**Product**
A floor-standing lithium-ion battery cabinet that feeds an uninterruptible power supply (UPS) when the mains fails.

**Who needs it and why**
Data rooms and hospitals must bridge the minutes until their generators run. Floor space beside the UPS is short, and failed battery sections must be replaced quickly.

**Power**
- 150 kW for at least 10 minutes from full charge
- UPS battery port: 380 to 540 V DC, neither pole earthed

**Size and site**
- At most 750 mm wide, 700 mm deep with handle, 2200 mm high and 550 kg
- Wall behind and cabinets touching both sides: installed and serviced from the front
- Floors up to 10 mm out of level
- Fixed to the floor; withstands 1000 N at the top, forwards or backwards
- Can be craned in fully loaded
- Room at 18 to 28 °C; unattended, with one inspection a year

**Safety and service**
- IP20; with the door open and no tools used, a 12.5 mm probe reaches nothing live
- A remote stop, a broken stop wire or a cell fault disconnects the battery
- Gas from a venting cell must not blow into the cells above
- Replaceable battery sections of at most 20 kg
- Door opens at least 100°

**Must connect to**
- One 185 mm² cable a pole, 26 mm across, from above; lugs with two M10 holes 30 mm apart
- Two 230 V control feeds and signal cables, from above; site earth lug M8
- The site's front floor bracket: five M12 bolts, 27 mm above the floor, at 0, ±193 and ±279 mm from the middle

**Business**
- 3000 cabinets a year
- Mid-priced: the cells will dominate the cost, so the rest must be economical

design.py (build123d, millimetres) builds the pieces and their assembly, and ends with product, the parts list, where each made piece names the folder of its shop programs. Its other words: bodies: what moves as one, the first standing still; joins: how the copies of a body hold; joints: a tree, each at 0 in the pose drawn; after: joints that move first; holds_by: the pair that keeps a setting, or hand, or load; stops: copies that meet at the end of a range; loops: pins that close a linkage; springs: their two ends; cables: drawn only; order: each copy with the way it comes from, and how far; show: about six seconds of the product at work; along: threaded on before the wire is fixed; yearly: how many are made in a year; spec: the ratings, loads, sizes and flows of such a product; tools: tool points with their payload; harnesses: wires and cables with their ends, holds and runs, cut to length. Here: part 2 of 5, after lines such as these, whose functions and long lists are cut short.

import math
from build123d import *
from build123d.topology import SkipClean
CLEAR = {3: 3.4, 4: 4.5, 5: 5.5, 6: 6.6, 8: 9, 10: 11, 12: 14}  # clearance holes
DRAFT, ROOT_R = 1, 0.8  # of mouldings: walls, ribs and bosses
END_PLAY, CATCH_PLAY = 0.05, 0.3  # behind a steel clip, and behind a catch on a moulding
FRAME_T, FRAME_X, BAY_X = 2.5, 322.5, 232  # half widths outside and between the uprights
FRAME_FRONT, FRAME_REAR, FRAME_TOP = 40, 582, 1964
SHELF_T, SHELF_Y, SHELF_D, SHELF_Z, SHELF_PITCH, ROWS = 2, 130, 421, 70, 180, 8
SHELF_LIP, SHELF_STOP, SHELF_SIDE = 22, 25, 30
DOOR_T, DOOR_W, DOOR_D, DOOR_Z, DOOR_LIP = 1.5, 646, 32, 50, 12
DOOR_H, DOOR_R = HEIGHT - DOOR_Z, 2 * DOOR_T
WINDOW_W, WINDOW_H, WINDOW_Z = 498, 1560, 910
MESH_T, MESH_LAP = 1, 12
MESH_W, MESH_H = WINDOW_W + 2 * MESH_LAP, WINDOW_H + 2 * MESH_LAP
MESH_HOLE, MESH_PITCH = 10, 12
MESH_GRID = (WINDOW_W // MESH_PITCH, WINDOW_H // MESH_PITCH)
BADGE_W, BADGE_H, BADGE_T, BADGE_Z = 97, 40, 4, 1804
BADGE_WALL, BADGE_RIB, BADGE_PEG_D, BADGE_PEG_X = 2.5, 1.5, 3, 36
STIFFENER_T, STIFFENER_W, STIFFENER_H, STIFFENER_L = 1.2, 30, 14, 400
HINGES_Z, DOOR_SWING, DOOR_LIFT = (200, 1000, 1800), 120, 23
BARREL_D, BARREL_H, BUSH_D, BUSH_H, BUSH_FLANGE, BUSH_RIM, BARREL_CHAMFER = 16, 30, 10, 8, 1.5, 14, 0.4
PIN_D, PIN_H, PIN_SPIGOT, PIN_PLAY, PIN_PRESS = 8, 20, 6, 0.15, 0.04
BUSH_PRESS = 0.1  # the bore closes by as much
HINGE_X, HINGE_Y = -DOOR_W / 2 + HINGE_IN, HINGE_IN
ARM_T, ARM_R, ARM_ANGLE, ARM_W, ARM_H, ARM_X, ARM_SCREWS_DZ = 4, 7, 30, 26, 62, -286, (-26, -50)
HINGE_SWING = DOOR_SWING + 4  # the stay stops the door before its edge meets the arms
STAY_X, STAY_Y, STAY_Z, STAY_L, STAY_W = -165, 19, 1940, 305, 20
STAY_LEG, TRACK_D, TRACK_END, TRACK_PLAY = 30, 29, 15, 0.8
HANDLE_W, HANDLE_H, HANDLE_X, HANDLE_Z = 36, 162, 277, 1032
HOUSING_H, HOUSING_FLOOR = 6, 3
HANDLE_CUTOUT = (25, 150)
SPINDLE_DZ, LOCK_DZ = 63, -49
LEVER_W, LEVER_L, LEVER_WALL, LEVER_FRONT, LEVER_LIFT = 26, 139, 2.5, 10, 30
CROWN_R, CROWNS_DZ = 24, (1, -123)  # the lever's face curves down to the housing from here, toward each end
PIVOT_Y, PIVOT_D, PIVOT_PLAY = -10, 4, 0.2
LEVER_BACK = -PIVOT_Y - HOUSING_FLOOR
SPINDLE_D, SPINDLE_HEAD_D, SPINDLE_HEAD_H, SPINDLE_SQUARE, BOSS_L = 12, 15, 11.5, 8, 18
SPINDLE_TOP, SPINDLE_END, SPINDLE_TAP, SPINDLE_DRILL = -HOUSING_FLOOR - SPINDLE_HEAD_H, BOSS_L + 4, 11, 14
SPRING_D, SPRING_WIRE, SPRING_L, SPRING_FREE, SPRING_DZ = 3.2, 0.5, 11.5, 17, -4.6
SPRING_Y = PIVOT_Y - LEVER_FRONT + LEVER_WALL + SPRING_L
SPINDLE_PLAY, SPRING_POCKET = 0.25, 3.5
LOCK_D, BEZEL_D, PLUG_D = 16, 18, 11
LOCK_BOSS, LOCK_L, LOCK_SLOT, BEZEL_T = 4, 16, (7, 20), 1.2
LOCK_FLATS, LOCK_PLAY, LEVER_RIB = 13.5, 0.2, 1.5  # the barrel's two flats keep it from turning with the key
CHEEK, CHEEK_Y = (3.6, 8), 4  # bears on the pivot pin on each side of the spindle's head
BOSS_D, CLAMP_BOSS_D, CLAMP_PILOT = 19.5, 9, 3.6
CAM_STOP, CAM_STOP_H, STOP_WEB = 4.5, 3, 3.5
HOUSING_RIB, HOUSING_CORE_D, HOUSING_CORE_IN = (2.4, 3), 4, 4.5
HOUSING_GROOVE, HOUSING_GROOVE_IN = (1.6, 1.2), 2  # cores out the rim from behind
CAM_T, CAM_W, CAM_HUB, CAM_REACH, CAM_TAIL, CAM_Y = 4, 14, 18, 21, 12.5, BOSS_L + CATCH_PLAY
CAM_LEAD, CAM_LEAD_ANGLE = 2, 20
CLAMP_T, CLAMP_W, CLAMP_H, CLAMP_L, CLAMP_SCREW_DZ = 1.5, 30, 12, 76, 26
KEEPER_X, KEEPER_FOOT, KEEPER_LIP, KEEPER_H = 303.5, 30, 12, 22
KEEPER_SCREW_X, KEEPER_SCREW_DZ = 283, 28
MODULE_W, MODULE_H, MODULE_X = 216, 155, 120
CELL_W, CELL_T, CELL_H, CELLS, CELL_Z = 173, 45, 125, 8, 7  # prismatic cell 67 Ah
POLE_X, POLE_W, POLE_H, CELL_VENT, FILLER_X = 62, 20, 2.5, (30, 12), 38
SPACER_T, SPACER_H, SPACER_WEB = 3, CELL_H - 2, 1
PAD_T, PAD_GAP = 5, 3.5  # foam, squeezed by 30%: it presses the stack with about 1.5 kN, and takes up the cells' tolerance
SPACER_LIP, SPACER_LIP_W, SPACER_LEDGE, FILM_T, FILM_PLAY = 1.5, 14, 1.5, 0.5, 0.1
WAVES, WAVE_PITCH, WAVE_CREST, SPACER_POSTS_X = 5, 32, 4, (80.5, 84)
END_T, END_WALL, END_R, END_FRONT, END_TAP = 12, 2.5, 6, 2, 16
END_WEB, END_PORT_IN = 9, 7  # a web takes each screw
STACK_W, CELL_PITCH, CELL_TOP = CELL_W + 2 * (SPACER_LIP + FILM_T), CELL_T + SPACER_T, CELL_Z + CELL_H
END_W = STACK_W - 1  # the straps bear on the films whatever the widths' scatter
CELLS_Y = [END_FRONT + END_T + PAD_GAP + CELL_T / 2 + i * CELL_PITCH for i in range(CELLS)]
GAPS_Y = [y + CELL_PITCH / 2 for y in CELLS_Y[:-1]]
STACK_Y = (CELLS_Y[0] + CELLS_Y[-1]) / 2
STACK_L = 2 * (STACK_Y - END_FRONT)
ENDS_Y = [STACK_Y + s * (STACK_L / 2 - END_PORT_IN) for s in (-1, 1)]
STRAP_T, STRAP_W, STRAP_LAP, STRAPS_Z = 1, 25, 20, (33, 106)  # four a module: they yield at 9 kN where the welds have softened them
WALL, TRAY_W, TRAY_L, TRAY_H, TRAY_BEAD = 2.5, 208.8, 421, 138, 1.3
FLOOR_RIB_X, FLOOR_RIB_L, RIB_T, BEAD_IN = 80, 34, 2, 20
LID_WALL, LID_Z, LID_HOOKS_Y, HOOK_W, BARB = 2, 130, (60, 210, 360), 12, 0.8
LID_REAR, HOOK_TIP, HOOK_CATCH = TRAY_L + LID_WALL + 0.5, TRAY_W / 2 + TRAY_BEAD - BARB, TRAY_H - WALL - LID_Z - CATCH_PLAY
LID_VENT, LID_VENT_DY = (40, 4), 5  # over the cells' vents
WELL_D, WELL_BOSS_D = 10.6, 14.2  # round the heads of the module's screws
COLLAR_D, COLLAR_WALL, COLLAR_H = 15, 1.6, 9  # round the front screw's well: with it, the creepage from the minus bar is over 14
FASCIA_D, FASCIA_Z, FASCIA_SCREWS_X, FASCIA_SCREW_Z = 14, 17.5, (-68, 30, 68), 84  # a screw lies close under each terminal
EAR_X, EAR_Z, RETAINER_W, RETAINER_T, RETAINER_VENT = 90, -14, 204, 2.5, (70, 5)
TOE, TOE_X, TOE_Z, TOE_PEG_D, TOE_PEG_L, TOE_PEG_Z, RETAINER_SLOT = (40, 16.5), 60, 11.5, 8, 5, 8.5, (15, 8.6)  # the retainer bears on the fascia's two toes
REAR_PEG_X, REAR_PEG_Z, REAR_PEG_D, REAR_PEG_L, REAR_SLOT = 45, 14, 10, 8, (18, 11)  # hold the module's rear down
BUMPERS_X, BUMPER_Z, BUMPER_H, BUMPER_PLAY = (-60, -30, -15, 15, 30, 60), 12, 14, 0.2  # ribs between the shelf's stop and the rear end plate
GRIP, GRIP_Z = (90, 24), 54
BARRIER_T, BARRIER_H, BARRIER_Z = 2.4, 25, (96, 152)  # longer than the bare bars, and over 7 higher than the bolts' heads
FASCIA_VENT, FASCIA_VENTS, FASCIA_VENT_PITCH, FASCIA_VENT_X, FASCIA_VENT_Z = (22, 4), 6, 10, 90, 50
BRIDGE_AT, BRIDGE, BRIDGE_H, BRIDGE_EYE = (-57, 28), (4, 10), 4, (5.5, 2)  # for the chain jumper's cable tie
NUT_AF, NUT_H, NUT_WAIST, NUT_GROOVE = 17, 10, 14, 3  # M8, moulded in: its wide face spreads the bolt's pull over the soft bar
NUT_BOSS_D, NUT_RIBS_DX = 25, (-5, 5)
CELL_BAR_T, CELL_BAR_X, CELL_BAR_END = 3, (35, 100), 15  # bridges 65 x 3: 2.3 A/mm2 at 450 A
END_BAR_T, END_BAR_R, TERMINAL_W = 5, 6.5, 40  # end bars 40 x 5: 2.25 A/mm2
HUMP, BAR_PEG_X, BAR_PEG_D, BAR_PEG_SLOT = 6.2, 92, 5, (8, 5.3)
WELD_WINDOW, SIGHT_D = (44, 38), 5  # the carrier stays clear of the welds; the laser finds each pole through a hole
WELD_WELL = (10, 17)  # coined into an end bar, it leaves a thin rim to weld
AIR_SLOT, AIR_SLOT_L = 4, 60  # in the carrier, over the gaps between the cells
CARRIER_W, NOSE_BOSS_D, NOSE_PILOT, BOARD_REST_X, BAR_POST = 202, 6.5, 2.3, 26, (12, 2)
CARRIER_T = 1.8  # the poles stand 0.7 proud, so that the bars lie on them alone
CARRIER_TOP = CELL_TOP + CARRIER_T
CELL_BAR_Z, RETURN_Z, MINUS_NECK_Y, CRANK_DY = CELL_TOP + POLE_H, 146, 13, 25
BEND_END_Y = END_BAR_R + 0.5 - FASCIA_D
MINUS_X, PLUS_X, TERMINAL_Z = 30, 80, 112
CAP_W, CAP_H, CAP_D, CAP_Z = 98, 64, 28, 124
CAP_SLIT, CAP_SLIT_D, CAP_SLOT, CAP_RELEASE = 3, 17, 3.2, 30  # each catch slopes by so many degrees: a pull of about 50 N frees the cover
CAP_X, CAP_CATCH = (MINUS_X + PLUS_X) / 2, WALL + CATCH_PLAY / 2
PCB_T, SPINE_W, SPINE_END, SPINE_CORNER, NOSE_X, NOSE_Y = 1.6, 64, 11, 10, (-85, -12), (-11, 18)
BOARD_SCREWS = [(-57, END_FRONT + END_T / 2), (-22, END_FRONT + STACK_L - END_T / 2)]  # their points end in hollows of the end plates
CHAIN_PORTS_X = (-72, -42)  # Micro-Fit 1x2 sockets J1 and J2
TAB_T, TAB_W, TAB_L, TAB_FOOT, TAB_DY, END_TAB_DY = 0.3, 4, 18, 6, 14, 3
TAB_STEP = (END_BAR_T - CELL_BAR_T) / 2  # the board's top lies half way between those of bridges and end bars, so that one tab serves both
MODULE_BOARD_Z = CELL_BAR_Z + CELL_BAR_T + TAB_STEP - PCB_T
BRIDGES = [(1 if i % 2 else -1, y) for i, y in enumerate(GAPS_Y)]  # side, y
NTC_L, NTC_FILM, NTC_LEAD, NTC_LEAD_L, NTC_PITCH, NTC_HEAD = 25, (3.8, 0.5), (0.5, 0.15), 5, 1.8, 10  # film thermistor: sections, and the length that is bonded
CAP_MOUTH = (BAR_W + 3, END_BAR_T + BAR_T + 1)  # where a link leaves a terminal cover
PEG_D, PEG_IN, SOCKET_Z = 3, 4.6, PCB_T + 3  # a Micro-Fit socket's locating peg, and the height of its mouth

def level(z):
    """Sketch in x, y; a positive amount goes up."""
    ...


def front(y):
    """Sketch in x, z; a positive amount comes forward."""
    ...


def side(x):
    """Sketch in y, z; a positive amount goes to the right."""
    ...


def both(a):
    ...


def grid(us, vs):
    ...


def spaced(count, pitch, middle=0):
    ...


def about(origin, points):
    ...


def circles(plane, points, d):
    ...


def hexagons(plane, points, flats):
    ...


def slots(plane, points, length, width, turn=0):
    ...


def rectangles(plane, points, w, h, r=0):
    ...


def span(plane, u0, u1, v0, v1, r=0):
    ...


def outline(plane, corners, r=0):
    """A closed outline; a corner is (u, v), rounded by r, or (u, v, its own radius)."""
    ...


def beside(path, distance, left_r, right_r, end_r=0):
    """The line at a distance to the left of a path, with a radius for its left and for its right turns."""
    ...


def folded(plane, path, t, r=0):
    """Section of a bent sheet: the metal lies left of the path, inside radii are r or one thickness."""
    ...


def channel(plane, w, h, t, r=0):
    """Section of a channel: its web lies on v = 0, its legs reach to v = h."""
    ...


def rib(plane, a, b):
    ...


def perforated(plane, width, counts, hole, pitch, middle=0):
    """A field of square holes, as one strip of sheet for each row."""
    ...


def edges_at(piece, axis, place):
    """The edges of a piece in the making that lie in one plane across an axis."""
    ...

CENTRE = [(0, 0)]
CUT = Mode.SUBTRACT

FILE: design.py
# ---------------------------------------------------------------- door, hinges, handle
def make_door():
    """A folded pan with return lips. Origin: the middle of its face's lower edge."""
    x, corner = DOOR_W / 2, DOOR_R + DOOR_T + 0.5
    plan = [(-x + DOOR_LIP, DOOR_D), (-x, DOOR_D), (-x, 0), (x, 0), (x, DOOR_D), (x - DOOR_LIP, DOOR_D)]
    end_flange = DOOR_D - corner
    stop = math.radians(HINGE_SWING + ARM_ANGLE - 90)
    notch_y = HINGE_Y - (ARM_R - BARREL_D / 2 * math.cos(stop)) / math.sin(stop)  # this edge swings toward the hinge arm
    with BuildPart() as p:
        extrude(folded(level(corner), plan, DOOR_T, DOOR_R), DOOR_H - 2 * corner)
        extrude(folded(side(0), [(end_flange, DOOR_H), (0, DOOR_H), (0, 0), (end_flange, 0)], DOOR_T, DOOR_R), x - corner, both=True)
        for s in (-1, 1):  # the flanges close the corners
            extrude(span(side(s * x), corner, end_flange, 0, DOOR_H), -s * DOOR_T)
            extrude(span(level((1 + s) * DOOR_H / 2), *both(x - DOOR_T - 0.5), corner, end_flange), -s * DOOR_T)
        extrude(circles(front(0), grid(both(BADGE_PEG_X), [BADGE_Z - DOOR_Z]), BADGE_PEG_D + 0.4), -DOOR_T, mode=CUT)
        extrude(rectangles(front(0), [(0, WINDOW_Z - DOOR_Z)], WINDOW_W, WINDOW_H), -DOOR_T, mode=CUT)
        extrude(rectangles(front(0), [(HANDLE_X, HANDLE_Z - DOOR_Z)], *HANDLE_CUTOUT), -DOOR_T, mode=CUT)
        for z in HINGES_Z:  # notches for the hinge arms
            extrude(span(side(-x), notch_y, DOOR_D, z - DOOR_Z - ARM_T - DOOR_LIFT - 3, z - DOOR_Z + BUSH_FLANGE), DOOR_LIP, mode=CUT)
    return p.part


def make_door_mesh():
    """One perforated sheet with a plain margin, spot welded behind the window."""
    margins = rectangles(front(0), grid([0], both((MESH_H - MESH_LAP) / 2)), MESH_W, MESH_LAP).faces()
    with BuildPart() as p, SkipClean():
        extrude(perforated(front(0), MESH_W, MESH_GRID, MESH_HOLE, MESH_PITCH) + list(margins), -MESH_T, clean=False)
    return p.part


def make_door_stiffener():
    with BuildPart() as p:
        extrude(channel(level(0), STIFFENER_W, STIFFENER_H, STIFFENER_T), STIFFENER_L / 2, both=True)
    return p.part


def make_badge():
    with BuildPart() as p:
        extrude(rectangles(level(0), CENTRE, BADGE_W, BADGE_H, 5), BADGE_T, taper=2)
        fillet(p.edges().group_by(Axis.Z)[-1], 1.2)
        # cored out between the lands for its adhesive, with two pegs into the door
        rooms = grid([0], both((BADGE_H + BADGE_RIB) / 4 - BADGE_WALL / 2))
        extrude(rectangles(level(0), rooms, BADGE_W - 2 * BADGE_WALL, (BADGE_H - BADGE_RIB) / 2 - BADGE_WALL, 1), BADGE_T - BADGE_WALL, taper=3, mode=CUT)
        fillet(edges_at(p, Axis.Z, BADGE_T - BADGE_WALL), ROOT_R / 2)
        extrude(circles(level(0), grid(both(BADGE_PEG_X), [0]), BADGE_PEG_D), BADGE_WALL, both=True)
    return p.part


def make_hinge_arm():
    """A cranked arm that the door's edge swings round. Origin: the pin's axis, on the arm's top."""
    x, back, a = ARM_X - HINGE_X, FRAME_FRONT - HINGE_Y, math.radians(ARM_ANGLE)
    x0, x1, root, rise = x - ARM_W / 2, x + ARM_W / 2, back - 2 * ARM_T - 1, ARM_R / math.cos(a)
    tangent = (ARM_R * math.sin(a), -ARM_R * math.cos(a))
    plan = [tangent, (x1, x1 * math.tan(a) - rise, 4), (x1, root), (x0, root), (x0, x0 * math.tan(a) + rise, 4), (-tangent[0], -tangent[1])]
    with BuildPart() as p:
        extrude(folded(side(x0), [(back, -ARM_H), (back, 0), (root, 0)], ARM_T), ARM_W)
        extrude(outline(level(0), plan), -ARM_T)
        extrude(circles(level(0), CENTRE, 2 * ARM_R), -ARM_T)
        extrude(circles(level(0), CENTRE, PIN_SPIGOT), -ARM_T, mode=CUT)  # reamed
        extrude(circles(front(back), grid([x], ARM_SCREWS_DZ), CLEAR[6]), ARM_T, mode=CUT)
    return p.part


def make_hinge_pin():
    r, spigot = (PIN_D - PIN_PLAY) / 2, (PIN_SPIGOT + PIN_PRESS) / 2
    with BuildPart() as p:
        revolve(outline(front(0), [(0, -ARM_T), (spigot - 0.3, -ARM_T), (spigot, 0.3 - ARM_T), (spigot, 0), (r, 0),
                                   (r, PIN_H - 2), (r - 1, PIN_H), (0, PIN_H)]), Axis.Z)
    return p.part


def make_hinge_barrel():
    with BuildPart() as p:
        extrude(circles(level(0), CENTRE, BARREL_D), BARREL_H)
        extrude(circles(level(0), CENTRE, BUSH_D), BARREL_H, mode=CUT)  # reamed
        chamfer(p.edges().filter_by(GeomType.CIRCLE), BARREL_CHAMFER)
    return p.part


def make_hinge_bush():
    with BuildPart() as p:
        extrude(circles(level(0), CENTRE, BUSH_RIM), BUSH_FLANGE)
        extrude(circles(level(0), CENTRE, BUSH_D + BUSH_PRESS), BUSH_H)
        extrude(circles(level(0), CENTRE, PIN_D + BUSH_PRESS), BUSH_H, mode=CUT)
    return p.part


def stay_pin_x(swing):
    """Where the stay's pin stands along the door, when this is so many degrees open."""
    a, x, y = math.radians(swing), STAY_X - HINGE_X, STAY_Y - HINGE_Y
    along, across = x * math.cos(a) - y * math.sin(a), x * math.sin(a) + y * math.cos(a) - y
    return HINGE_X + along + math.sqrt(STAY_L ** 2 - across ** 2)


def make_stay_track():
    """The slot's inner end stops the door. Origin: on its top, at the door's inner face."""
    r = (PIN_D - PIN_PLAY) / 2
    x0, x1 = stay_pin_x(DOOR_SWING) - r, stay_pin_x(0) + PIN_D
    with BuildPart() as p:
        extrude(folded(side(x0 - TRACK_END), [(TRACK_D, 0), (0, 0), (0, -STAY_LEG)], FRAME_T), x1 - x0 + 2 * TRACK_END)
        extrude(slots(level(0), [((x0 + x1) / 2, STAY_Y - DOOR_T)], x1 - x0, 2 * r + TRACK_PLAY), -FRAME_T, mode=CUT)
    return p.part


def make_stay_bracket():
    """Origin: the pin's axis, on its top."""
    back = FRAME_FRONT - STAY_Y
    with BuildPart() as p:
        extrude(folded(side(0), [(back, -STAY_LEG), (back, 0), (0, 0)], ARM_T), ARM_W / 2, both=True)
        extrude(circles(level(0), CENTRE, ARM_W), -ARM_T)
        extrude(circles(level(0), CENTRE, PIN_SPIGOT), -ARM_T, mode=CUT)  # reamed
    return p.part


def make_door_stay():
    """Lies on bracket and track, and lifts off with the door. Origin: its eye, on its underside."""
    with BuildPart() as p:
        extrude(slots(level(0), [(STAY_L / 2, 0)], STAY_L + STAY_W, STAY_W), ARM_T)
        extrude(circles(level(0), CENTRE, PIN_D), ARM_T, mode=CUT)  # reamed
        extrude(circles(level(0), [(STAY_L, 0)], PIN_SPIGOT), ARM_T, mode=CUT)  # reamed
    return p.part


def make_handle_housing():
    """The dish that the lever folds into. Origin: its middle, on the door's face."""
    axis, screws = [(0, SPINDLE_DZ)], grid([0], both(CLAMP_SCREW_DZ))
    boss_l, rib_z = DOOR_T + CLAMP_H - CLAMP_T - 0.3, (HOUSING_RIB[0] - HANDLE_CUTOUT[1]) / 2 + ROOT_R
    stops = [(d, SPINDLE_DZ + d) for d in both((CAM_W + CAM_STOP) / 2)]
    corners = grid(both(HANDLE_W / 2 - HOUSING_CORE_IN), [HANDLE_H / 2 - HOUSING_CORE_IN])
    outer, inner = (rectangles(front(0), CENTRE, HANDLE_W - 2 * inset, HANDLE_H - 2 * inset, HOUSING_CORE_IN - inset)
                    for inset in (HOUSING_GROOVE_IN, HOUSING_GROOVE_IN + HOUSING_GROOVE[0]))
    with BuildPart() as p:
        extrude(rectangles(front(0), CENTRE, HANDLE_W, HANDLE_H, 4), HOUSING_H, taper=DRAFT)
        fillet(p.edges().group_by(Axis.Y)[0], 1.5)
        pocket = front(-HOUSING_FLOOR)
        extrude(span(pocket, *both(LEVER_W / 2 + 0.5), SPINDLE_DZ - LEVER_L - 1.5, SPINDLE_DZ, 3), HOUSING_H, mode=CUT)
        extrude(circles(pocket, axis, LEVER_W + 4), HOUSING_H, mode=CUT)
        fillet(edges_at(p, Axis.Y, -HOUSING_FLOOR), ROOT_R / 2)
        # screw bosses and a locating rib
        rim = edges_at(p, Axis.Y, 0)
        extrude(circles(front(0), screws, CLAMP_BOSS_D), -boss_l, taper=DRAFT)
        extrude(rectangles(front(0), [(0, rib_z)], HANDLE_CUTOUT[0] - 2 * ROOT_R, HOUSING_RIB[0], ROOT_R), -HOUSING_RIB[1])
        fillet(edges_at(p, Axis.Y, 0) - rim, ROOT_R - 0.2)
        # spindle bearing, with a web to each of the two posts that stop the cam
        extrude(circles(front(0), axis, BOSS_D), -BOSS_L, taper=DRAFT / 2)
        fillet(edges_at(p, Axis.Y, 0).filter_by(GeomType.CIRCLE).sort_by(SortBy.RADIUS)[-1], ROOT_R)
        extrude(outline(front(0), beside(stops, STOP_WEB / 2, 0, 0)[::-1] + beside(stops, -STOP_WEB / 2, 0, 0)), -BOSS_L, taper=DRAFT / 2)
        extrude(rectangles(front(BOSS_L), stops, CAM_STOP, CAM_STOP), BOSS_L, taper=-DRAFT / 2)
        extrude(rectangles(front(BOSS_L), stops, CAM_STOP, CAM_STOP), -CAM_STOP_H)
        # bores, cored rim and the slot for the lock's tongue
        extrude(circles(front(BOSS_L), axis, SPINDLE_D), BOSS_L + HOUSING_FLOOR, taper=-DRAFT / 2, mode=CUT)
        extrude(circles(front(boss_l), screws, CLAMP_PILOT), boss_l + 0.5, taper=DRAFT / 2, mode=CUT)
        extrude(outer - inner, HOUSING_GROOVE[1], taper=3 * DRAFT, mode=CUT)
        fillet(edges_at(p, Axis.Y, -HOUSING_GROOVE[1]), ROOT_R - 0.2)
        extrude(circles(front(0), corners, HOUSING_CORE_D), HOUSING_FLOOR, taper=DRAFT, mode=CUT)
        extrude(rectangles(front(0), [(0, LOCK_DZ)], *LOCK_SLOT, 1), HOUSING_FLOOR, mode=CUT)
    return p.part


def lever_plan(inset):
    r, end = LEVER_W / 2 - inset, inset - LEVER_L
    with BuildSketch(front(LEVER_BACK)) as sketch:
        with BuildLine():
            FilletPolyline((-r, 0), (-r, end), (r, end), (r, 0), radius=4 - inset)
            ThreePointArc((r, 0), (0, r), (-r, 0))
        make_face()
    return sketch.sketch


def lever_heel():
    """What is cut from the lever's back, so that its heel meets the housing's floor when it has sprung out."""
    a = math.radians(LEVER_LIFT)
    heel = LEVER_BACK * math.tan(a / 2)
    return outline(side(0), [(LEVER_BACK, heel, LEVER_BACK), (LEVER_BACK, -1), (LEVER_BACK + 1, -1), (LEVER_BACK + 1, heel + 1.2 * LEVER_W),
                             (LEVER_BACK - LEVER_W * math.tan(a), heel + LEVER_W)])


def lever_crown(inset):
    """The lever from the side: its face is straight in the middle and curves down at both ends."""
    r, y, (top, low) = CROWN_R - inset, inset - LEVER_FRONT, CROWNS_DZ
    return outline(side(0), [(y, top + r, r), (y, low - r, r), (y + 2 * r, low - r), (y + 2 * r, top + r)])


def lever_body(inset):
    with BuildPart() as p:
        extrude(lever_plan(inset), LEVER_BACK + LEVER_FRONT + 1, taper=DRAFT)
        extrude(lever_crown(inset), LEVER_W, both=True, mode=Mode.INTERSECT)
        fillet([edge for edge in p.edges() if edge.bounding_box().max.Y < 0], max(3 - inset, ROOT_R))
    return p.part


def lock_section(y, more=0):
    """The lock barrel's double-D section about its axis, larger by `more` across."""
    with BuildSketch(front(y)) as sketch:
        Circle((LOCK_D + more) / 2)
        Rectangle(LOCK_FLATS + more, 2 * LOCK_D, mode=Mode.INTERSECT)
    return sketch.sketch


def make_handle_lever():
    """Origin: the middle of its pivot."""
    inside, lock = LEVER_WALL - LEVER_FRONT, Pos(0, 0, LOCK_DZ - SPINDLE_DZ)
    body, room = lever_body(0), lever_body(LEVER_WALL)
    cheeks = grid(both((SPINDLE_HEAD_D + SPINDLE_PLAY + CHEEK[0]) / 2), [0])
    with BuildPart() as p:
        add(body)
        add(room, mode=CUT)
        rim = edges_at(p, Axis.Y, inside)
        extrude(lock * lock_section(inside, LOCK_PLAY + 2 * LEVER_RIB), -LOCK_BOSS, taper=DRAFT)
        fillet(edges_at(p, Axis.Y, inside) - rim, ROOT_R / 2)
        extrude(rectangles(front(inside), cheeks, *CHEEK), inside - CHEEK_Y, taper=DRAFT / 2)
        extrude(lock * lock_section(LEVER_BACK, LOCK_PLAY), LEVER_BACK + LEVER_FRONT, mode=CUT)
        extrude(lever_heel(), LEVER_W, both=True, mode=CUT)
        extrude(circles(side(0), CENTRE, PIVOT_D + PIVOT_PLAY), LEVER_W, both=True, mode=CUT)
    return p.part


def make_handle_spindle():
    """Along z, inward; z = 0 is the door's face."""
    r, head, top, end = (SPINDLE_D - SPINDLE_PLAY) / 2, SPINDLE_HEAD_D / 2, SPINDLE_TOP, SPINDLE_END
    with BuildPart() as p:
        revolve(outline(front(0), [(0, top), (head - 1, top), (head, top + 1), (head, -HOUSING_FLOOR), (r, -HOUSING_FLOOR), (r, CAM_Y), (0, CAM_Y)]), Axis.Z)
        extrude(rectangles(level(CAM_Y), CENTRE, SPINDLE_SQUARE, SPINDLE_SQUARE), end - CAM_Y)
        extrude(circles(level(end), CENTRE, 5), -SPINDLE_TAP, mode=CUT)  # tapped M5
        extrude(circles(level(end), CENTRE, 4.2), -SPINDLE_DRILL, mode=CUT)
        extrude(circles(side(0), [(0, PIVOT_Y)], PIVOT_D), head, both=True, mode=CUT)
        extrude(circles(level(top), [(0, -SPRING_DZ)], SPRING_POCKET), SPRING_Y - top, mode=CUT)
    return p.part


def make_lever_spring():
    with BuildPart() as p:
        extrude(circles(level(0), CENTRE, SPRING_D), SPRING_L)
        extrude(circles(level(0), CENTRE, SPRING_D - 2 * SPRING_WIRE), SPRING_L, mode=CUT)
    return p.part


def make_lever_pin():
    with BuildPart() as p:
        extrude(circles(level(0), CENTRE, PIVOT_D), LEVER_W - 2)
        chamfer(p.edges().filter_by(GeomType.CIRCLE), 0.4)
        extrude(circles(level(0), CENTRE, PIVOT_D - 1.6), LEVER_W - 2, mode=CUT)
    return p.part


def make_lock_barrel():
    """Origin: on the lever's face."""
    r, catch = LOCK_D / 2, LEVER_WALL + LOCK_BOSS + CATCH_PLAY / 2
    with BuildPart() as p:
        extrude(circles(front(0), CENTRE, BEZEL_D), BEZEL_T)
        chamfer(p.edges().sort_by(Axis.Y)[0], 0.7)
        extrude(lock_section(0), -LOCK_L)
        extrude(outline(side(0), [(catch, -r - BARB), (catch, r + BARB), (catch + 5, r - 0.5), (catch + 5, 0.5 - r)]), 2, both=True)  # spring barbs
        extrude(circles(front(-BEZEL_T), CENTRE, PLUG_D), 2 - LOCK_L - BEZEL_T, mode=CUT)
        extrude(circles(front(0), CENTRE, 5), -LOCK_L, mode=CUT)
    return p.part


def make_lock_plug():
    """Its tongue reaches past the slot, behind the housing's floor. Origin: on the lever's face."""
    bar_y = LEVER_FRONT - PIVOT_Y + CATCH_PLAY
    with BuildPart() as p:
        extrude(circles(front(-BEZEL_T), CENTRE, PLUG_D - 0.1), 2 - LOCK_L - BEZEL_T + END_PLAY)
        extrude(circles(front(0), CENTRE, 4.9), -bar_y)
        extrude(circles(front(LOCK_L + END_PLAY), CENTRE, 6.4), -0.7)  # retaining ring
        extrude(rectangles(front(bar_y), [(2.4, 0)], 10.2, 5.4, 1), -2)
        extrude(rectangles(front(-BEZEL_T), CENTRE, 1.6, 7), -12, mode=CUT)  # keyway
    return p.part


def make_latch_cam():
    """Blade and tail meet both stops at each end of the turn. The leading edge is bevelled, to draw the door onto the buffers."""
    r, ramp = CAM_W / 2, CAM_LEAD / math.tan(math.radians(CAM_LEAD_ANGLE))
    with BuildPart() as p:
        extrude(outline(front(0), [(-CAM_TAIL, -r, 1), (CAM_REACH, -r), (CAM_REACH, r), (-CAM_TAIL, r, 1)], r - 1), -CAM_T)
        extrude(circles(front(0), CENTRE, CAM_HUB), -CAM_T)
        extrude(rectangles(front(0), CENTRE, SPINDLE_SQUARE + SPINDLE_PLAY, SPINDLE_SQUARE + SPINDLE_PLAY), -CAM_T, mode=CUT)
        extrude(outline(side(CAM_TAIL), [(0, r), (CAM_LEAD, r), (0, r - ramp)]), CAM_REACH, mode=CUT)
    return p.part


def make_handle_clamp():
    with BuildPart() as p:
        extrude(channel(level(0), CLAMP_W, -CLAMP_H, CLAMP_T), CLAMP_L / 2, both=True)
        extrude(circles(front(0), grid([0], both(CLAMP_SCREW_DZ)), CLEAR[4]), CLAMP_T, mode=CUT)
    return p.part


def make_latch_keeper():
    """The cam turns in behind its lip. Origin: the outside of its web, on the upright's face."""
    lip_y, screw_x = CAM_Y - FRAME_T - FRAME_FRONT, KEEPER_SCREW_X - KEEPER_X
    with BuildPart() as p:
        extrude(folded(level(0), [(-KEEPER_LIP, lip_y), (0, lip_y), (0, 0), (-KEEPER_FOOT, 0)], FRAME_T), KEEPER_H / 2, both=True)
        extrude(span(front(0), -KEEPER_FOOT, 2 * screw_x + KEEPER_FOOT, *both(KEEPER_SCREW_DZ + 9), 3), FRAME_T)
        extrude(circles(front(0), grid([screw_x], both(KEEPER_SCREW_DZ)), CLEAR[5]), FRAME_T, mode=CUT)
    return p.part


# ---------------------------------------------------------------- battery module
def make_cell():
    """Plus pole at +x, beside the filling plug; the vent is in the middle."""
    with BuildPart() as p:
        extrude(rectangles(level(0), CENTRE, CELL_W, CELL_T, 2), CELL_H)
        extrude(rectangles(level(CELL_H), grid(both(POLE_X), [0]), POLE_W, POLE_W), POLE_H)
        extrude(slots(level(CELL_H), CENTRE, *CELL_VENT), -0.8, mode=CUT)
        extrude(hexagons(level(CELL_H), [(FILLER_X, 0)], 5), -0.5, mode=CUT)
    return p.part


def spacer_wave(shift):
    """The middle of a spacer's corrugated web, seen from above and moved back by `shift`."""
    swing, crests = (SPACER_T - SPACER_WEB) / 2, spaced(2 * WAVES + 1, WAVE_PITCH / 2)
    return [(x + dx, shift + swing * (-1) ** i) for i, x in enumerate(crests) for dx in both(WAVE_CREST / 2)]


def make_cell_spacer():
    """Posts between the cells' stiff edges fix the pitch; the web's waves are air ways, and give as the cells' faces swell."""
    h = SPACER_H - 0.5
    lip = [(0, 0), (2 * SPACER_LIP, 0), (2 * SPACER_LIP, SPACER_LEDGE), (SPACER_LIP, SPACER_LEDGE), (SPACER_LIP, h), (0, h)]
    with BuildPart() as p:
        extrude(outline(front(0), about((-CELL_W / 2, 0), lip)), SPACER_LIP_W / 2, both=True, taper=DRAFT)  # keeps the cells in line, and takes a side film
        extrude(span(level(0.2), SPACER_POSTS_X[0], (CELL_W + SPACER_LIP) / 2, *both(SPACER_WEB / 2)), SPACER_H - 0.2)
        for y in both(SPACER_WEB / 2):
            fillet(edges_at(p, Axis.Y, y).filter_by(lambda edge: h / 2 < edge.length < h), ROOT_R / 2)
        extrude(rectangles(level(0.2), grid(SPACER_POSTS_X, [0]), SPACER_WEB, SPACER_T), SPACER_H - 0.2)
        mirror(about=Plane.YZ)
        extrude(outline(level(0.2), spacer_wave(-SPACER_WEB / 2) + spacer_wave(SPACER_WEB / 2)[::-1]), SPACER_H - 0.2)
    return p.part


def make_side_film():
    """Insulates the cells' sides from the straps, which press it on the spacers' lips."""
    with BuildPart() as p:
        extrude(span(side(0), *both(STACK_L / 2 - END_R), SPACER_LEDGE, CELL_H - FILM_PLAY, 2), FILM_T / 2, both=True)
    return p.part


def make_end_pad():
    with BuildPart() as p:
        extrude(span(front(0), *both(CELL_W / 2), 0.5, CELL_H - 0.5, 2), PAD_T / 2, both=True)
    return p.part


def make_end_plate():
    """A hollow extrusion; the straps run round its two large corners. Origin: its screw port."""
    x, outer, inner = END_W / 2, -END_PORT_IN, END_T - END_PORT_IN
    xi, y0, y1, webs = x - END_WALL, outer + END_WALL, inner - END_WALL, sorted([0, *FASCIA_SCREWS_X])
    far = webs[-1] + END_WEB / 2
    with BuildPart() as p:
        extrude(outline(level(0), [(-x, outer, END_R), (x, outer, END_R), (x, inner, 1), (-x, inner, 1)]), CELL_H)
        for a, b in zip(webs, webs[1:]):
            extrude(span(level(0), a + END_WEB / 2, b - END_WEB / 2, y0, y1, 1), CELL_H, mode=CUT)
        for s in (-1, 1):
            extrude(outline(level(0), [(s * far, y0), (s * xi, y0, END_R - END_WALL), (s * xi, y1), (s * far, y1)], 1), CELL_H, mode=CUT)
        extrude(circles(level(0), CENTRE, 4.2), CELL_H, mode=CUT)
        extrude(circles(level(0), CENTRE, 5), END_TAP, mode=CUT)  # tapped M5
        extrude(circles(level(CELL_H), CENTRE, 5), -END_TAP, mode=CUT)
        extrude(circles(front(outer), grid(FASCIA_SCREWS_X, [FASCIA_SCREW_Z - CELL_Z]), 5), -END_T, mode=CUT)
    return p.part


def make_cell_strap():
    """Goes on from the side while the stack is in the press; its two ends lap on the end plates, and are laser welded along their tips. Origin: the middle of its inside."""
    y, tip = STACK_L / 2 + STRAP_T, -END_R - STRAP_LAP
    with BuildPart() as p:
        extrude(folded(level(0), [(tip, -y), (STRAP_T, -y), (STRAP_T, y), (tip, y)], STRAP_T, END_R), STRAP_W / 2, both=True)
    return p.part


def tray_mouth(reach):
    """All that lies before the tray's open end, which leans back by half the draft."""
    lean = math.tan(math.radians(DRAFT / 2))
    return outline(side(0), [(-reach, 0), (0, 0), (lean * TRAY_H, TRAY_H), (-reach, TRAY_H)])


REAR_PEGS, TRAY_HEEL = grid(both(REAR_PEG_X), [REAR_PEG_Z]), TRAY_L - TRAY_H * math.tan(math.radians(DRAFT))


def make_module_tray():
    """A trough with a closed floor, open to the fascia's vents, with a bead along each rim for the lid's hooks. At its rear, ribs meet the shelf's stop and two pegs pass through it."""
    x, ports = TRAY_W / 2, grid([0], ENDS_Y)
    with BuildPart() as p:
        extrude(span(level(TRAY_H), -x, x, -BEAD_IN, TRAY_L, 7), -TRAY_H, taper=DRAFT)
        fillet(edges_at(p, Axis.Z, 0), WALL + ROOT_R)
        extrude(circles(front(TRAY_HEEL), REAR_PEGS, REAR_PEG_D), TRAY_HEEL - SHELF_D - REAR_PEG_L, taper=DRAFT)
        fillet(p.edges(Select.NEW), ROOT_R)
        chamfer(edges_at(p, Axis.Y, SHELF_D + REAR_PEG_L), WALL / 2)
        extrude(rectangles(front(TRAY_HEEL), grid(BUMPERS_X, [BUMPER_Z]), RIB_T, BUMPER_H), TRAY_HEEL - SHELF_D, taper=DRAFT)
        extrude(span(level(TRAY_H), *both(x + TRAY_BEAD), BEAD_IN, TRAY_L - BEAD_IN), -WALL)
        fillet(edges_at(p, Axis.Z, TRAY_H - WALL).filter_by_position(Axis.X, -x, x), ROOT_R / 2)
        extrude(span(level(TRAY_H), *both(x - WALL), WALL - BEAD_IN, TRAY_L - WALL, 7 - WALL), WALL - TRAY_H, taper=DRAFT, mode=CUT)
        for places, length in ((CELLS_Y, FLOOR_RIB_L), (ENDS_Y, END_WEB)):  # the stack stands on ribs, and air passes between them
            extrude(rectangles(level(WALL), grid(both(FLOOR_RIB_X), places), RIB_T, length), CELL_Z - WALL, taper=DRAFT)
        extrude(rectangles(level(WALL), grid(both(FLOOR_RIB_X), GAPS_Y), SPACER_LIP_W, RIB_T), CELL_Z - WALL, taper=DRAFT)  # under the spacers' posts
        for at in BUMPERS_X:
            extrude(rib(level(WALL), (at, END_FRONT + STACK_L + BUMPER_PLAY), (at, TRAY_HEEL - WALL / 2)), BUMPER_Z + BUMPER_H / 2 - WALL, taper=DRAFT)
        extrude(circles(level(WALL), ports, WELL_BOSS_D), CELL_Z - WALL, taper=DRAFT)
        fillet(edges_at(p, Axis.Z, WALL), ROOT_R)
        extrude(tray_mouth(2 * BEAD_IN), MODULE_W / 2, both=True, mode=CUT)
        extrude(circles(level(0), ports, WELL_D), CELL_Z - WALL, taper=DRAFT, mode=CUT)
        fillet(edges_at(p, Axis.Z, CELL_Z - WALL), ROOT_R / 2)
        extrude(circles(level(0), ports, CLEAR[5]), CELL_Z, mode=CUT)
        extrude(circles(front(SHELF_D + REAR_PEG_L), REAR_PEGS, REAR_PEG_D - 2 * WALL), SHELF_D + REAR_PEG_L - TRAY_HEEL, taper=DRAFT, mode=CUT)
    return p.part


def lid_windows():
    """Over each hook, for the steel that forms its catch."""
    inner, outer = HOOK_TIP - 2, MODULE_W / 2 - LID_WALL + 0.3
    return rectangles(level(MODULE_H - LID_Z), grid(both((inner + outer) / 2), LID_HOOKS_Y), outer - inner, HOOK_W + 3, ROOT_R)

def lid_notches():
    """For the two end bars and the two chain sockets: each with its height."""
    notches = [(MINUS_X, TERMINAL_W + 2, CELL_BAR_Z + END_BAR_T), (PLUS_X, TERMINAL_W + 2, RETURN_Z + END_BAR_T)]
    notches += [(port_x, 12, MODULE_BOARD_Z + 13) for port_x in CHAIN_PORTS_X]
    return [(rectangles(level(0), [(x, -FASCIA_D)], w, 8), top + 0.5 - LID_Z) for x, w, top in notches]


def make_module_lid():
    """A fin on its front carries the barrier between the poles on, to above the end bars. Origin: at its lower edge."""
    x, h, ports = MODULE_W / 2, MODULE_H - LID_Z, grid([0], ENDS_Y)
    under, seat = h - LID_WALL, CARRIER_TOP - LID_Z
    hook = [(x - 1, 0.5), (x - LID_WALL, 0.5), (HOOK_TIP, HOOK_CATCH - 1), (HOOK_TIP, HOOK_CATCH), (x - 1, HOOK_CATCH)]
    with BuildPart() as p:
        extrude(span(level(0), -x, x, -FASCIA_D, LID_REAR, 4), h, taper=DRAFT)
        fillet(edges_at(p, Axis.Z, h), LID_WALL + ROOT_R)
        extrude(span(level(0), *spaced(2, BARRIER_T, CAP_X), -FASCIA_D - BARRIER_H, LID_WALL - FASCIA_D, ROOT_R), BARRIER_Z[1] - LID_Z, taper=DRAFT)
        fillet(p.edges(Select.NEW).sort_by(SortBy.LENGTH)[-2:], ROOT_R)
        extrude(span(level(0), *both(x - LID_WALL), LID_WALL - FASCIA_D, LID_REAR - LID_WALL, 4 - LID_WALL), under, taper=DRAFT, mode=CUT)
        extrude(circles(level(under), ports, WELL_BOSS_D), seat - under, taper=DRAFT)  # screw wells
        fillet(edges_at(p, Axis.Z, under), ROOT_R)
        extrude(circles(level(h), ports, WELL_D), seat + WALL - h, taper=DRAFT, mode=CUT)
        fillet(edges_at(p, Axis.Z, seat + WALL), ROOT_R / 4)
        extrude(circles(level(0), ports, CLEAR[5]), h, mode=CUT)
        for s, y in grid((-1, 1), LID_HOOKS_Y):
            extrude(outline(front(y), [(s * u, v) for u, v in hook]), HOOK_W / 2, both=True)
        extrude(lid_windows(), HOOK_CATCH - h, taper=DRAFT, mode=CUT)
        for notch, height in lid_notches():
            extrude(notch, height, taper=DRAFT, mode=CUT)
        extrude(rectangles(level(under), [(0, y + dy) for y, dy in grid(CELLS_Y, both(LID_VENT_DY))], *LID_VENT, 1.5), LID_WALL, mode=CUT)
    return p.part


def bridge_window():
    """Under the fascia's tie bridge, for the steel that forms its eye."""
    return rectangles(front(WALL - FASCIA_D), [BRIDGE_AT], BRIDGE[0] + 5, BRIDGE_EYE[0], ROOT_R)


TERMINALS, FASCIA_SCREWS, TOE_PEGS = grid([MINUS_X, PLUS_X], [TERMINAL_Z]), grid(FASCIA_SCREWS_X, [FASCIA_SCREW_Z]), grid(both(TOE_X), [TOE_PEG_Z])


def make_terminal_nut():
    """Moulded in: its flats take the bolt's torque, and the plastic in its groove the pull. Origin: its face."""
    with BuildPart() as p:
        extrude(hexagons(level(0), CENTRE, NUT_AF), NUT_H)
        extrude(hexagons(level(NUT_H / 2), CENTRE, NUT_AF), NUT_GROOVE / 2, both=True, mode=CUT)
        extrude(circles(level(NUT_H / 2), CENTRE, NUT_WAIST), NUT_GROOVE / 2, both=True)
        extrude(circles(level(0), CENTRE, 8), NUT_H, mode=CUT)  # tapped M8
    return p.part


def nut_rooms(y, points):
    """The room that terminal nuts take in a moulding, with their faces forward at y."""
    with BuildPart() as p:
        extrude(circles(front(y), points, NUT_WAIST), -NUT_H)
        for s in (-1, 1):
            extrude(hexagons(front(y + (NUT_H + s * NUT_GROOVE) / 2), points, NUT_AF), s * (NUT_GROOVE - NUT_H) / 2)
    return p.part


def make_module_fascia():
    """The module's front, moulded over the terminal nuts; ribs lead the links' forces from them to the screws. It has a grip, vents, a tie bridge and two toes."""
    x, top, inside = MODULE_W / 2, LID_Z - 0.3, WALL - FASCIA_D
    vents = grid(both(FASCIA_VENT_X), spaced(FASCIA_VENTS, FASCIA_VENT_PITCH, FASCIA_VENT_Z))
    face, nuts = front(-FASCIA_D), nut_rooms(-FASCIA_D, TERMINALS)
    ribs = [((WALL / 2 - x, FASCIA_SCREW_Z), (x - WALL / 2, FASCIA_SCREW_Z)), TERMINALS]
    ribs += [((a + dx, FASCIA_SCREW_Z), (b + dx, top - WALL / 2)) for a, b in zip(FASCIA_SCREWS_X[1:], (MINUS_X, PLUS_X)) for dx in NUT_RIBS_DX]
    with BuildPart() as p:
        extrude(span(front(0), -x, x, FASCIA_Z, top, 4), FASCIA_D, taper=DRAFT)
        fillet(edges_at(p, Axis.Y, -FASCIA_D), WALL)
        extrude(rectangles(face, [BRIDGE_AT], *BRIDGE, ROOT_R), BRIDGE_H, taper=DRAFT)
        fillet(edges_at(p, Axis.Y, -FASCIA_D).sort_by_distance(face.from_local_coords(BRIDGE_AT))[0], ROOT_R)
        extrude(span(front(inside), *spaced(2, BARRIER_T, CAP_X), BARRIER_Z[0], LID_Z - 1, ROOT_R), BARRIER_H + WALL, taper=DRAFT / 2)  # between the poles
        fillet(p.edges(Select.NEW), ROOT_R)
        extrude(span(front(0), *both(x - WALL), FASCIA_Z + WALL, top - WALL, 4 - WALL), -inside, taper=DRAFT, mode=CUT)
        extrude(circles(front(inside), FASCIA_SCREWS, WELL_BOSS_D + ROOT_R), inside - END_FRONT, taper=DRAFT)
        extrude(circles(front(inside), TERMINALS, NUT_BOSS_D), -NUT_H, taper=DRAFT)  # shut behind: the bolts are walled off from the end plate
        for a, b in ribs:
            extrude(rib(front(inside), a, b), inside, taper=DRAFT)
        fillet(edges_at(p, Axis.Y, inside), ROOT_R)
        extrude(rectangles(front(0), grid(both(TOE_X), [TOE_Z]), *TOE, 2), -END_FRONT, taper=DRAFT)  # the toes lie on the end plate
        extrude(circles(front(0), TOE_PEGS, TOE_PEG_D), TOE_PEG_L, taper=3 * DRAFT)
        extrude(circles(front(-TOE_PEG_L), TOE_PEGS, TOE_PEG_D - 2 * RIB_T), -TOE_PEG_L, taper=DRAFT, mode=CUT)
        add(nuts, mode=CUT)
        extrude(circles(face, FASCIA_SCREWS, WELL_D), WALL - FASCIA_D - END_FRONT, taper=DRAFT, mode=CUT)
        extrude(circles(front(END_FRONT), FASCIA_SCREWS, CLEAR[5]), WALL, mode=CUT)
        extrude(bridge_window(), WALL + BRIDGE_EYE[1], taper=3 * DRAFT, mode=CUT)
        extrude(rectangles(face, [(0, GRIP_Z)], *GRIP, 6), -WALL, mode=CUT)
        extrude(rectangles(face, vents, *FASCIA_VENT, 1.5), -WALL, mode=CUT)
        extrude(rectangles(face, grid(spaced(2, CAP_W + 0.2 - CAP_SLOT, CAP_X), [TERMINAL_Z]), CAP_SLOT, HOOK_W + 0.4), -WALL, mode=CUT)  # for the cover's hooks
    return p.part


def make_module_retainer():
    """Screwed to the shelf's lip once the module is home: it presses the toes back, and holds their pegs down. Origin: the module's."""
    with BuildPart() as p:
        extrude(span(front(0), *both(RETAINER_W / 2), -SHELF_LIP, FASCIA_Z - 0.5, 3), RETAINER_T)
        extrude(circles(front(0), grid(both(EAR_X), [EAR_Z]), CLEAR[5]), RETAINER_T, mode=CUT)
        extrude(slots(front(0), TOE_PEGS, *RETAINER_SLOT), RETAINER_T, mode=CUT)
        extrude(slots(front(0), [(0, (WALL + CELL_Z) / 2)], *RETAINER_VENT), RETAINER_T, mode=CUT)  # air passes under the cells
    return p.part


def cover_notches(hand):
    """A mouth for each of the two links, and the slits that free the hooks' arms: each with its depth."""
    mouths = [(-s * hand * (PLUS_X - CAP_X), s * CAP_H / 2) for s in (-1, 1)]
    slits = grid(both(CAP_W / 2), spaced(2, HOOK_W + CAP_SLIT, TERMINAL_Z - CAP_Z))
    return [(rectangles(front(0), mouths, CAP_MOUTH[0], 4 * LID_WALL), CAP_MOUTH[1]), (rectangles(front(0), slits, 4 * LID_WALL, CAP_SLIT), CAP_SLIT_D)]


def terminal_cover(hand):
    """Clips over both terminals; a squeeze on its two arms or a firm pull takes it off. Origin: its middle, on the fascia."""
    x, crest = CAP_W / 2, CAP_CATCH + BARB * math.tan(math.radians(CAP_RELEASE))
    hook = [(x - LID_WALL, 0), (x, 0), (x, CAP_CATCH), (x + BARB, crest), (x + BARB, crest + 0.4), (x - 0.3, crest + 2.8), (x - LID_WALL + 0.2, crest + 2.8)]
    with BuildPart() as p:
        extrude(rectangles(front(0), CENTRE, CAP_W, CAP_H, 4), CAP_D, taper=DRAFT)
        fillet(edges_at(p, Axis.Y, -CAP_D), LID_WALL + ROOT_R)
        extrude(rectangles(front(0), CENTRE, CAP_W - 2 * LID_WALL, CAP_H - 2 * LID_WALL, 2), CAP_D - LID_WALL, taper=DRAFT, mode=CUT)
        fillet(edges_at(p, Axis.Y, LID_WALL - CAP_D), ROOT_R)
        for notch, depth in cover_notches(hand):
            extrude(notch, depth, taper=DRAFT, mode=CUT)
        for s in (-1, 1):
            extrude(outline(level(TERMINAL_Z - CAP_Z), [(s * u, v) for u, v in hook]), HOOK_W / 2, both=True)
    return p.part


def make_left_terminal_cover():
    """The plus link leaves upward, the minus link downward."""
    return terminal_cover(-1)


def make_right_terminal_cover():
    return terminal_cover(1)


def make_bar_carrier():
    """Lies on the cells, clear under the bars; it locates them by its pegs and carries the board, and is open over each gap. Origin: its underside."""
    top, front_screw, rest = level(CARRIER_T), grid([0], ENDS_Y[:1]), MODULE_BOARD_Z - CARRIER_TOP
    bridged, unbridged = ([(hand * s * POLE_X, y) for s, y in BRIDGES] for hand in (1, -1))
    with BuildPart() as p:
        extrude(span(level(0), *both(CARRIER_W / 2), BEND_END_Y, STACK_Y + STACK_L / 2, 2), CARRIER_T)
        rim = edges_at(p, Axis.Z, CARRIER_T)
        extrude(rectangles(top, grid([BAR_PEG_X], GAPS_Y[:-1:2]), *BAR_POST), RETURN_Z - CARRIER_TOP, taper=DRAFT)  # carry the plus bar's long run
        extrude(circles(top, BOARD_SCREWS, NOSE_BOSS_D), rest, taper=DRAFT)
        extrude(rectangles(top, grid(both(BOARD_REST_X), CELLS_Y[1:]), RIB_T, BAR_POST[0]), rest, taper=DRAFT)
        extrude(circles(top, front_screw, COLLAR_D + 2 * COLLAR_WALL), COLLAR_H, taper=DRAFT)
        extrude(circles(top, front_screw, COLLAR_D), COLLAR_H, taper=-DRAFT, mode=CUT)
        fillet(edges_at(p, Axis.Z, CARRIER_T) - rim, ROOT_R - 0.2)
        extrude(span(top, *both(SPINE_W / 2), CELLS_Y[0], CELLS_Y[-1], 2), POLE_H - CARRIER_T)  # thicker under the board, it leads the melt along
        extrude(circles(top, grid(both(BAR_PEG_X), CELLS_Y), BAR_PEG_D), CELL_BAR_T)
        extrude(circles(top, grid(both(BAR_PEG_X), CELLS_Y), NOSE_PILOT), CELL_BAR_T, mode=CUT)
        extrude(circles(level(0), BOARD_SCREWS, NOSE_PILOT), CARRIER_T + rest, mode=CUT)
        extrude(rectangles(level(0), bridged, WELD_WINDOW[0], WELD_WINDOW[1] + CELL_PITCH, 3), CARRIER_T, mode=CUT)
        extrude(rectangles(level(0), grid([POLE_X], [CELLS_Y[0], CELLS_Y[-1]]), *WELD_WINDOW, 3), CARRIER_T, mode=CUT)
        extrude(rectangles(level(0), grid([0], CELLS_Y), CELL_VENT[0] + 4, CELL_VENT[1] + 4, 3), POLE_H, mode=CUT)
        extrude(slots(level(0), unbridged, WELD_WINDOW[0], AIR_SLOT), CARRIER_T, mode=CUT)
        extrude(slots(level(0), grid([0], GAPS_Y), AIR_SLOT_L, AIR_SLOT), POLE_H, mode=CUT)
        extrude(circles(level(0), grid([0], ENDS_Y), CLEAR[5]), CARRIER_T, mode=CUT)
    return p.part


def make_sense_tab():
    """Soldered to the board, and laser welded wherever it comes to lie on its bar; its bow gives. Origin: its middle, under its lower foot."""
    end, foot = TAB_L / 2, TAB_L / 2 - TAB_FOOT
    path = [(-end, TAB_STEP), (-foot, TAB_STEP), (-TAB_STEP / 2, foot + TAB_STEP / 2), (foot, 0), (end, 0)]
    with BuildPart() as p:
        extrude(folded(front(0), path, TAB_T, 2 * TAB_T), TAB_W / 2, both=True)
    return p.part


def make_cell_thermistor():
    """Its two leads are soldered to the board; its insulating film dips onto a bridge, where the head is bonded with thermal adhesive. Origin: under the leads' tips."""
    (w, t), (lead_w, lead_t) = NTC_FILM, NTC_LEAD
    path = [(NTC_LEAD_L, 0), (2 * NTC_LEAD_L, 0), (NTC_L - NTC_HEAD, -TAB_STEP), (NTC_L, -TAB_STEP)]
    with BuildPart() as p:
        extrude(folded(front(0), path, t, NTC_LEAD_L), w / 2, both=True)
        extrude(rectangles(level(0), grid([NTC_LEAD_L / 2], spaced(2, NTC_PITCH)), NTC_LEAD_L, lead_w), lead_t)
    return p.part


def make_cell_bridge():
    """Joins two poles over an expansion hump; a hole and a slot take the carrier's pegs. Origin: the middle of the gap between its cells."""
    (x0, x1), (near, far), end = CELL_BAR_X, both(CELL_PITCH / 2), CELL_PITCH / 2 + CELL_BAR_END
    with BuildPart() as p:
        extrude(folded(side(x0), [(-end, 0), (-HUMP, 0), (0, HUMP), (HUMP, 0), (end, 0)], CELL_BAR_T), x1 - x0)
        extrude(circles(level(0), grid([POLE_X], (near, far)), SIGHT_D), CELL_BAR_T, mode=CUT)
        extrude(circles(level(0), [(BAR_PEG_X, near)], BAR_PEG_SLOT[1]), CELL_BAR_T, mode=CUT)
        extrude(slots(level(0), [(BAR_PEG_X, far)], *BAR_PEG_SLOT, 90), CELL_BAR_T, mode=CUT)
    return p.part


def end_bar(run, terminal_x, rise, cell_y):
    """Adds to a run, whose front end lies `rise` over the poles, its bend down over the fascia and its holes. Origin: the module's, at the height of the poles."""
    (hole, mouth), terminal_z = WELD_WELL, TERMINAL_Z - CELL_BAR_Z
    leg = [(-FASCIA_D, terminal_z - CELL_BAR_END), (-FASCIA_D, rise), (BEND_END_Y, rise)]
    with BuildPart() as p:
        add(run)
        extrude(folded(side(terminal_x), leg, END_BAR_T, END_BAR_R), TERMINAL_W / 2, both=True)
        extrude(circles(front(-FASCIA_D), [(terminal_x, terminal_z)], CLEAR[8]), END_BAR_T, mode=CUT)
        extrude(slots(level(0), [(BAR_PEG_X, cell_y)], *BAR_PEG_SLOT, 90), END_BAR_T, mode=CUT)
        with Locations((POLE_X, cell_y, END_BAR_T)):
            CounterSinkHole(hole / 2, mouth / 2, END_BAR_T, 90)
    return p.part


def make_minus_end_bar():
    """From the first cell to the minus terminal; nowhere narrower than the terminal."""
    (a, b), (c, d), (near, far) = spaced(2, TERMINAL_W, MINUS_X), CELL_BAR_X, spaced(2, 2 * CELL_BAR_END, CELLS_Y[0])
    plan = [(a, BEND_END_Y, 0), (b, BEND_END_Y, 0), (b, BEND_END_Y + 3), (d, near), (d, far), (c, far), (c, MINUS_NECK_Y + c - a), (a, MINUS_NECK_Y)]
    with BuildPart() as run:
        extrude(outline(level(0), plan, 3), END_BAR_T)
    return end_bar(run.part, MINUS_X, 0, CELLS_Y[0])


def make_plus_end_bar():
    """From the last cell, over the bridges, to the plus terminal."""
    (a, b), c, (near, far) = spaced(2, TERMINAL_W, PLUS_X), CELL_BAR_X[0], spaced(2, 2 * CELL_BAR_END, CELLS_Y[-1])
    rise, foot, pad = RETURN_Z - CELL_BAR_Z, CELLS_Y[-1] - CRANK_DY, near - 4
    with BuildPart() as run:
        extrude(folded(side(a), [(BEND_END_Y, rise), (foot - rise, rise), (foot, 0), (pad, 0)], END_BAR_T, END_BAR_R), TERMINAL_W)
        extrude(outline(level(0), [(a, pad, 0), (b, pad, 0), (b, far), (c, far), (c, near), (a, near)], 3), END_BAR_T)
    return end_bar(run.part, PLUS_X, rise, CELLS_Y[-1])


def make_module_board():
    """Senses and balances eight cells; its nose carries the two chain sockets, and nose and tail are screwed to the carrier."""
    x, (x0, x1), (y0, y1) = SPINE_W / 2, NOSE_X, NOSE_Y
    start, end, tail = CELLS_Y[0] - SPINE_END, CELLS_Y[-1] + SPINE_END, END_FRONT + STACK_L
    with BuildPart() as p:
        extrude(outline(level(0), [(x0, y0), (x1, y0), (x1, start), (x - SPINE_CORNER, start), (x, start + SPINE_CORNER), (x, end),
                                   (x1, end), (x1, tail), (-x, tail), (-x, y1), (x0, y1)], 1), PCB_T)
        extrude(slots(level(0), grid([0], CELLS_Y), *CELL_VENT), PCB_T, mode=CUT)
        extrude(circles(level(0), BOARD_SCREWS, 3.2), PCB_T, mode=CUT)
        extrude(circles(level(0), grid(CHAIN_PORTS_X, [y0 + PEG_IN]), PEG_D), PCB_T, mode=CUT)
    return p.part
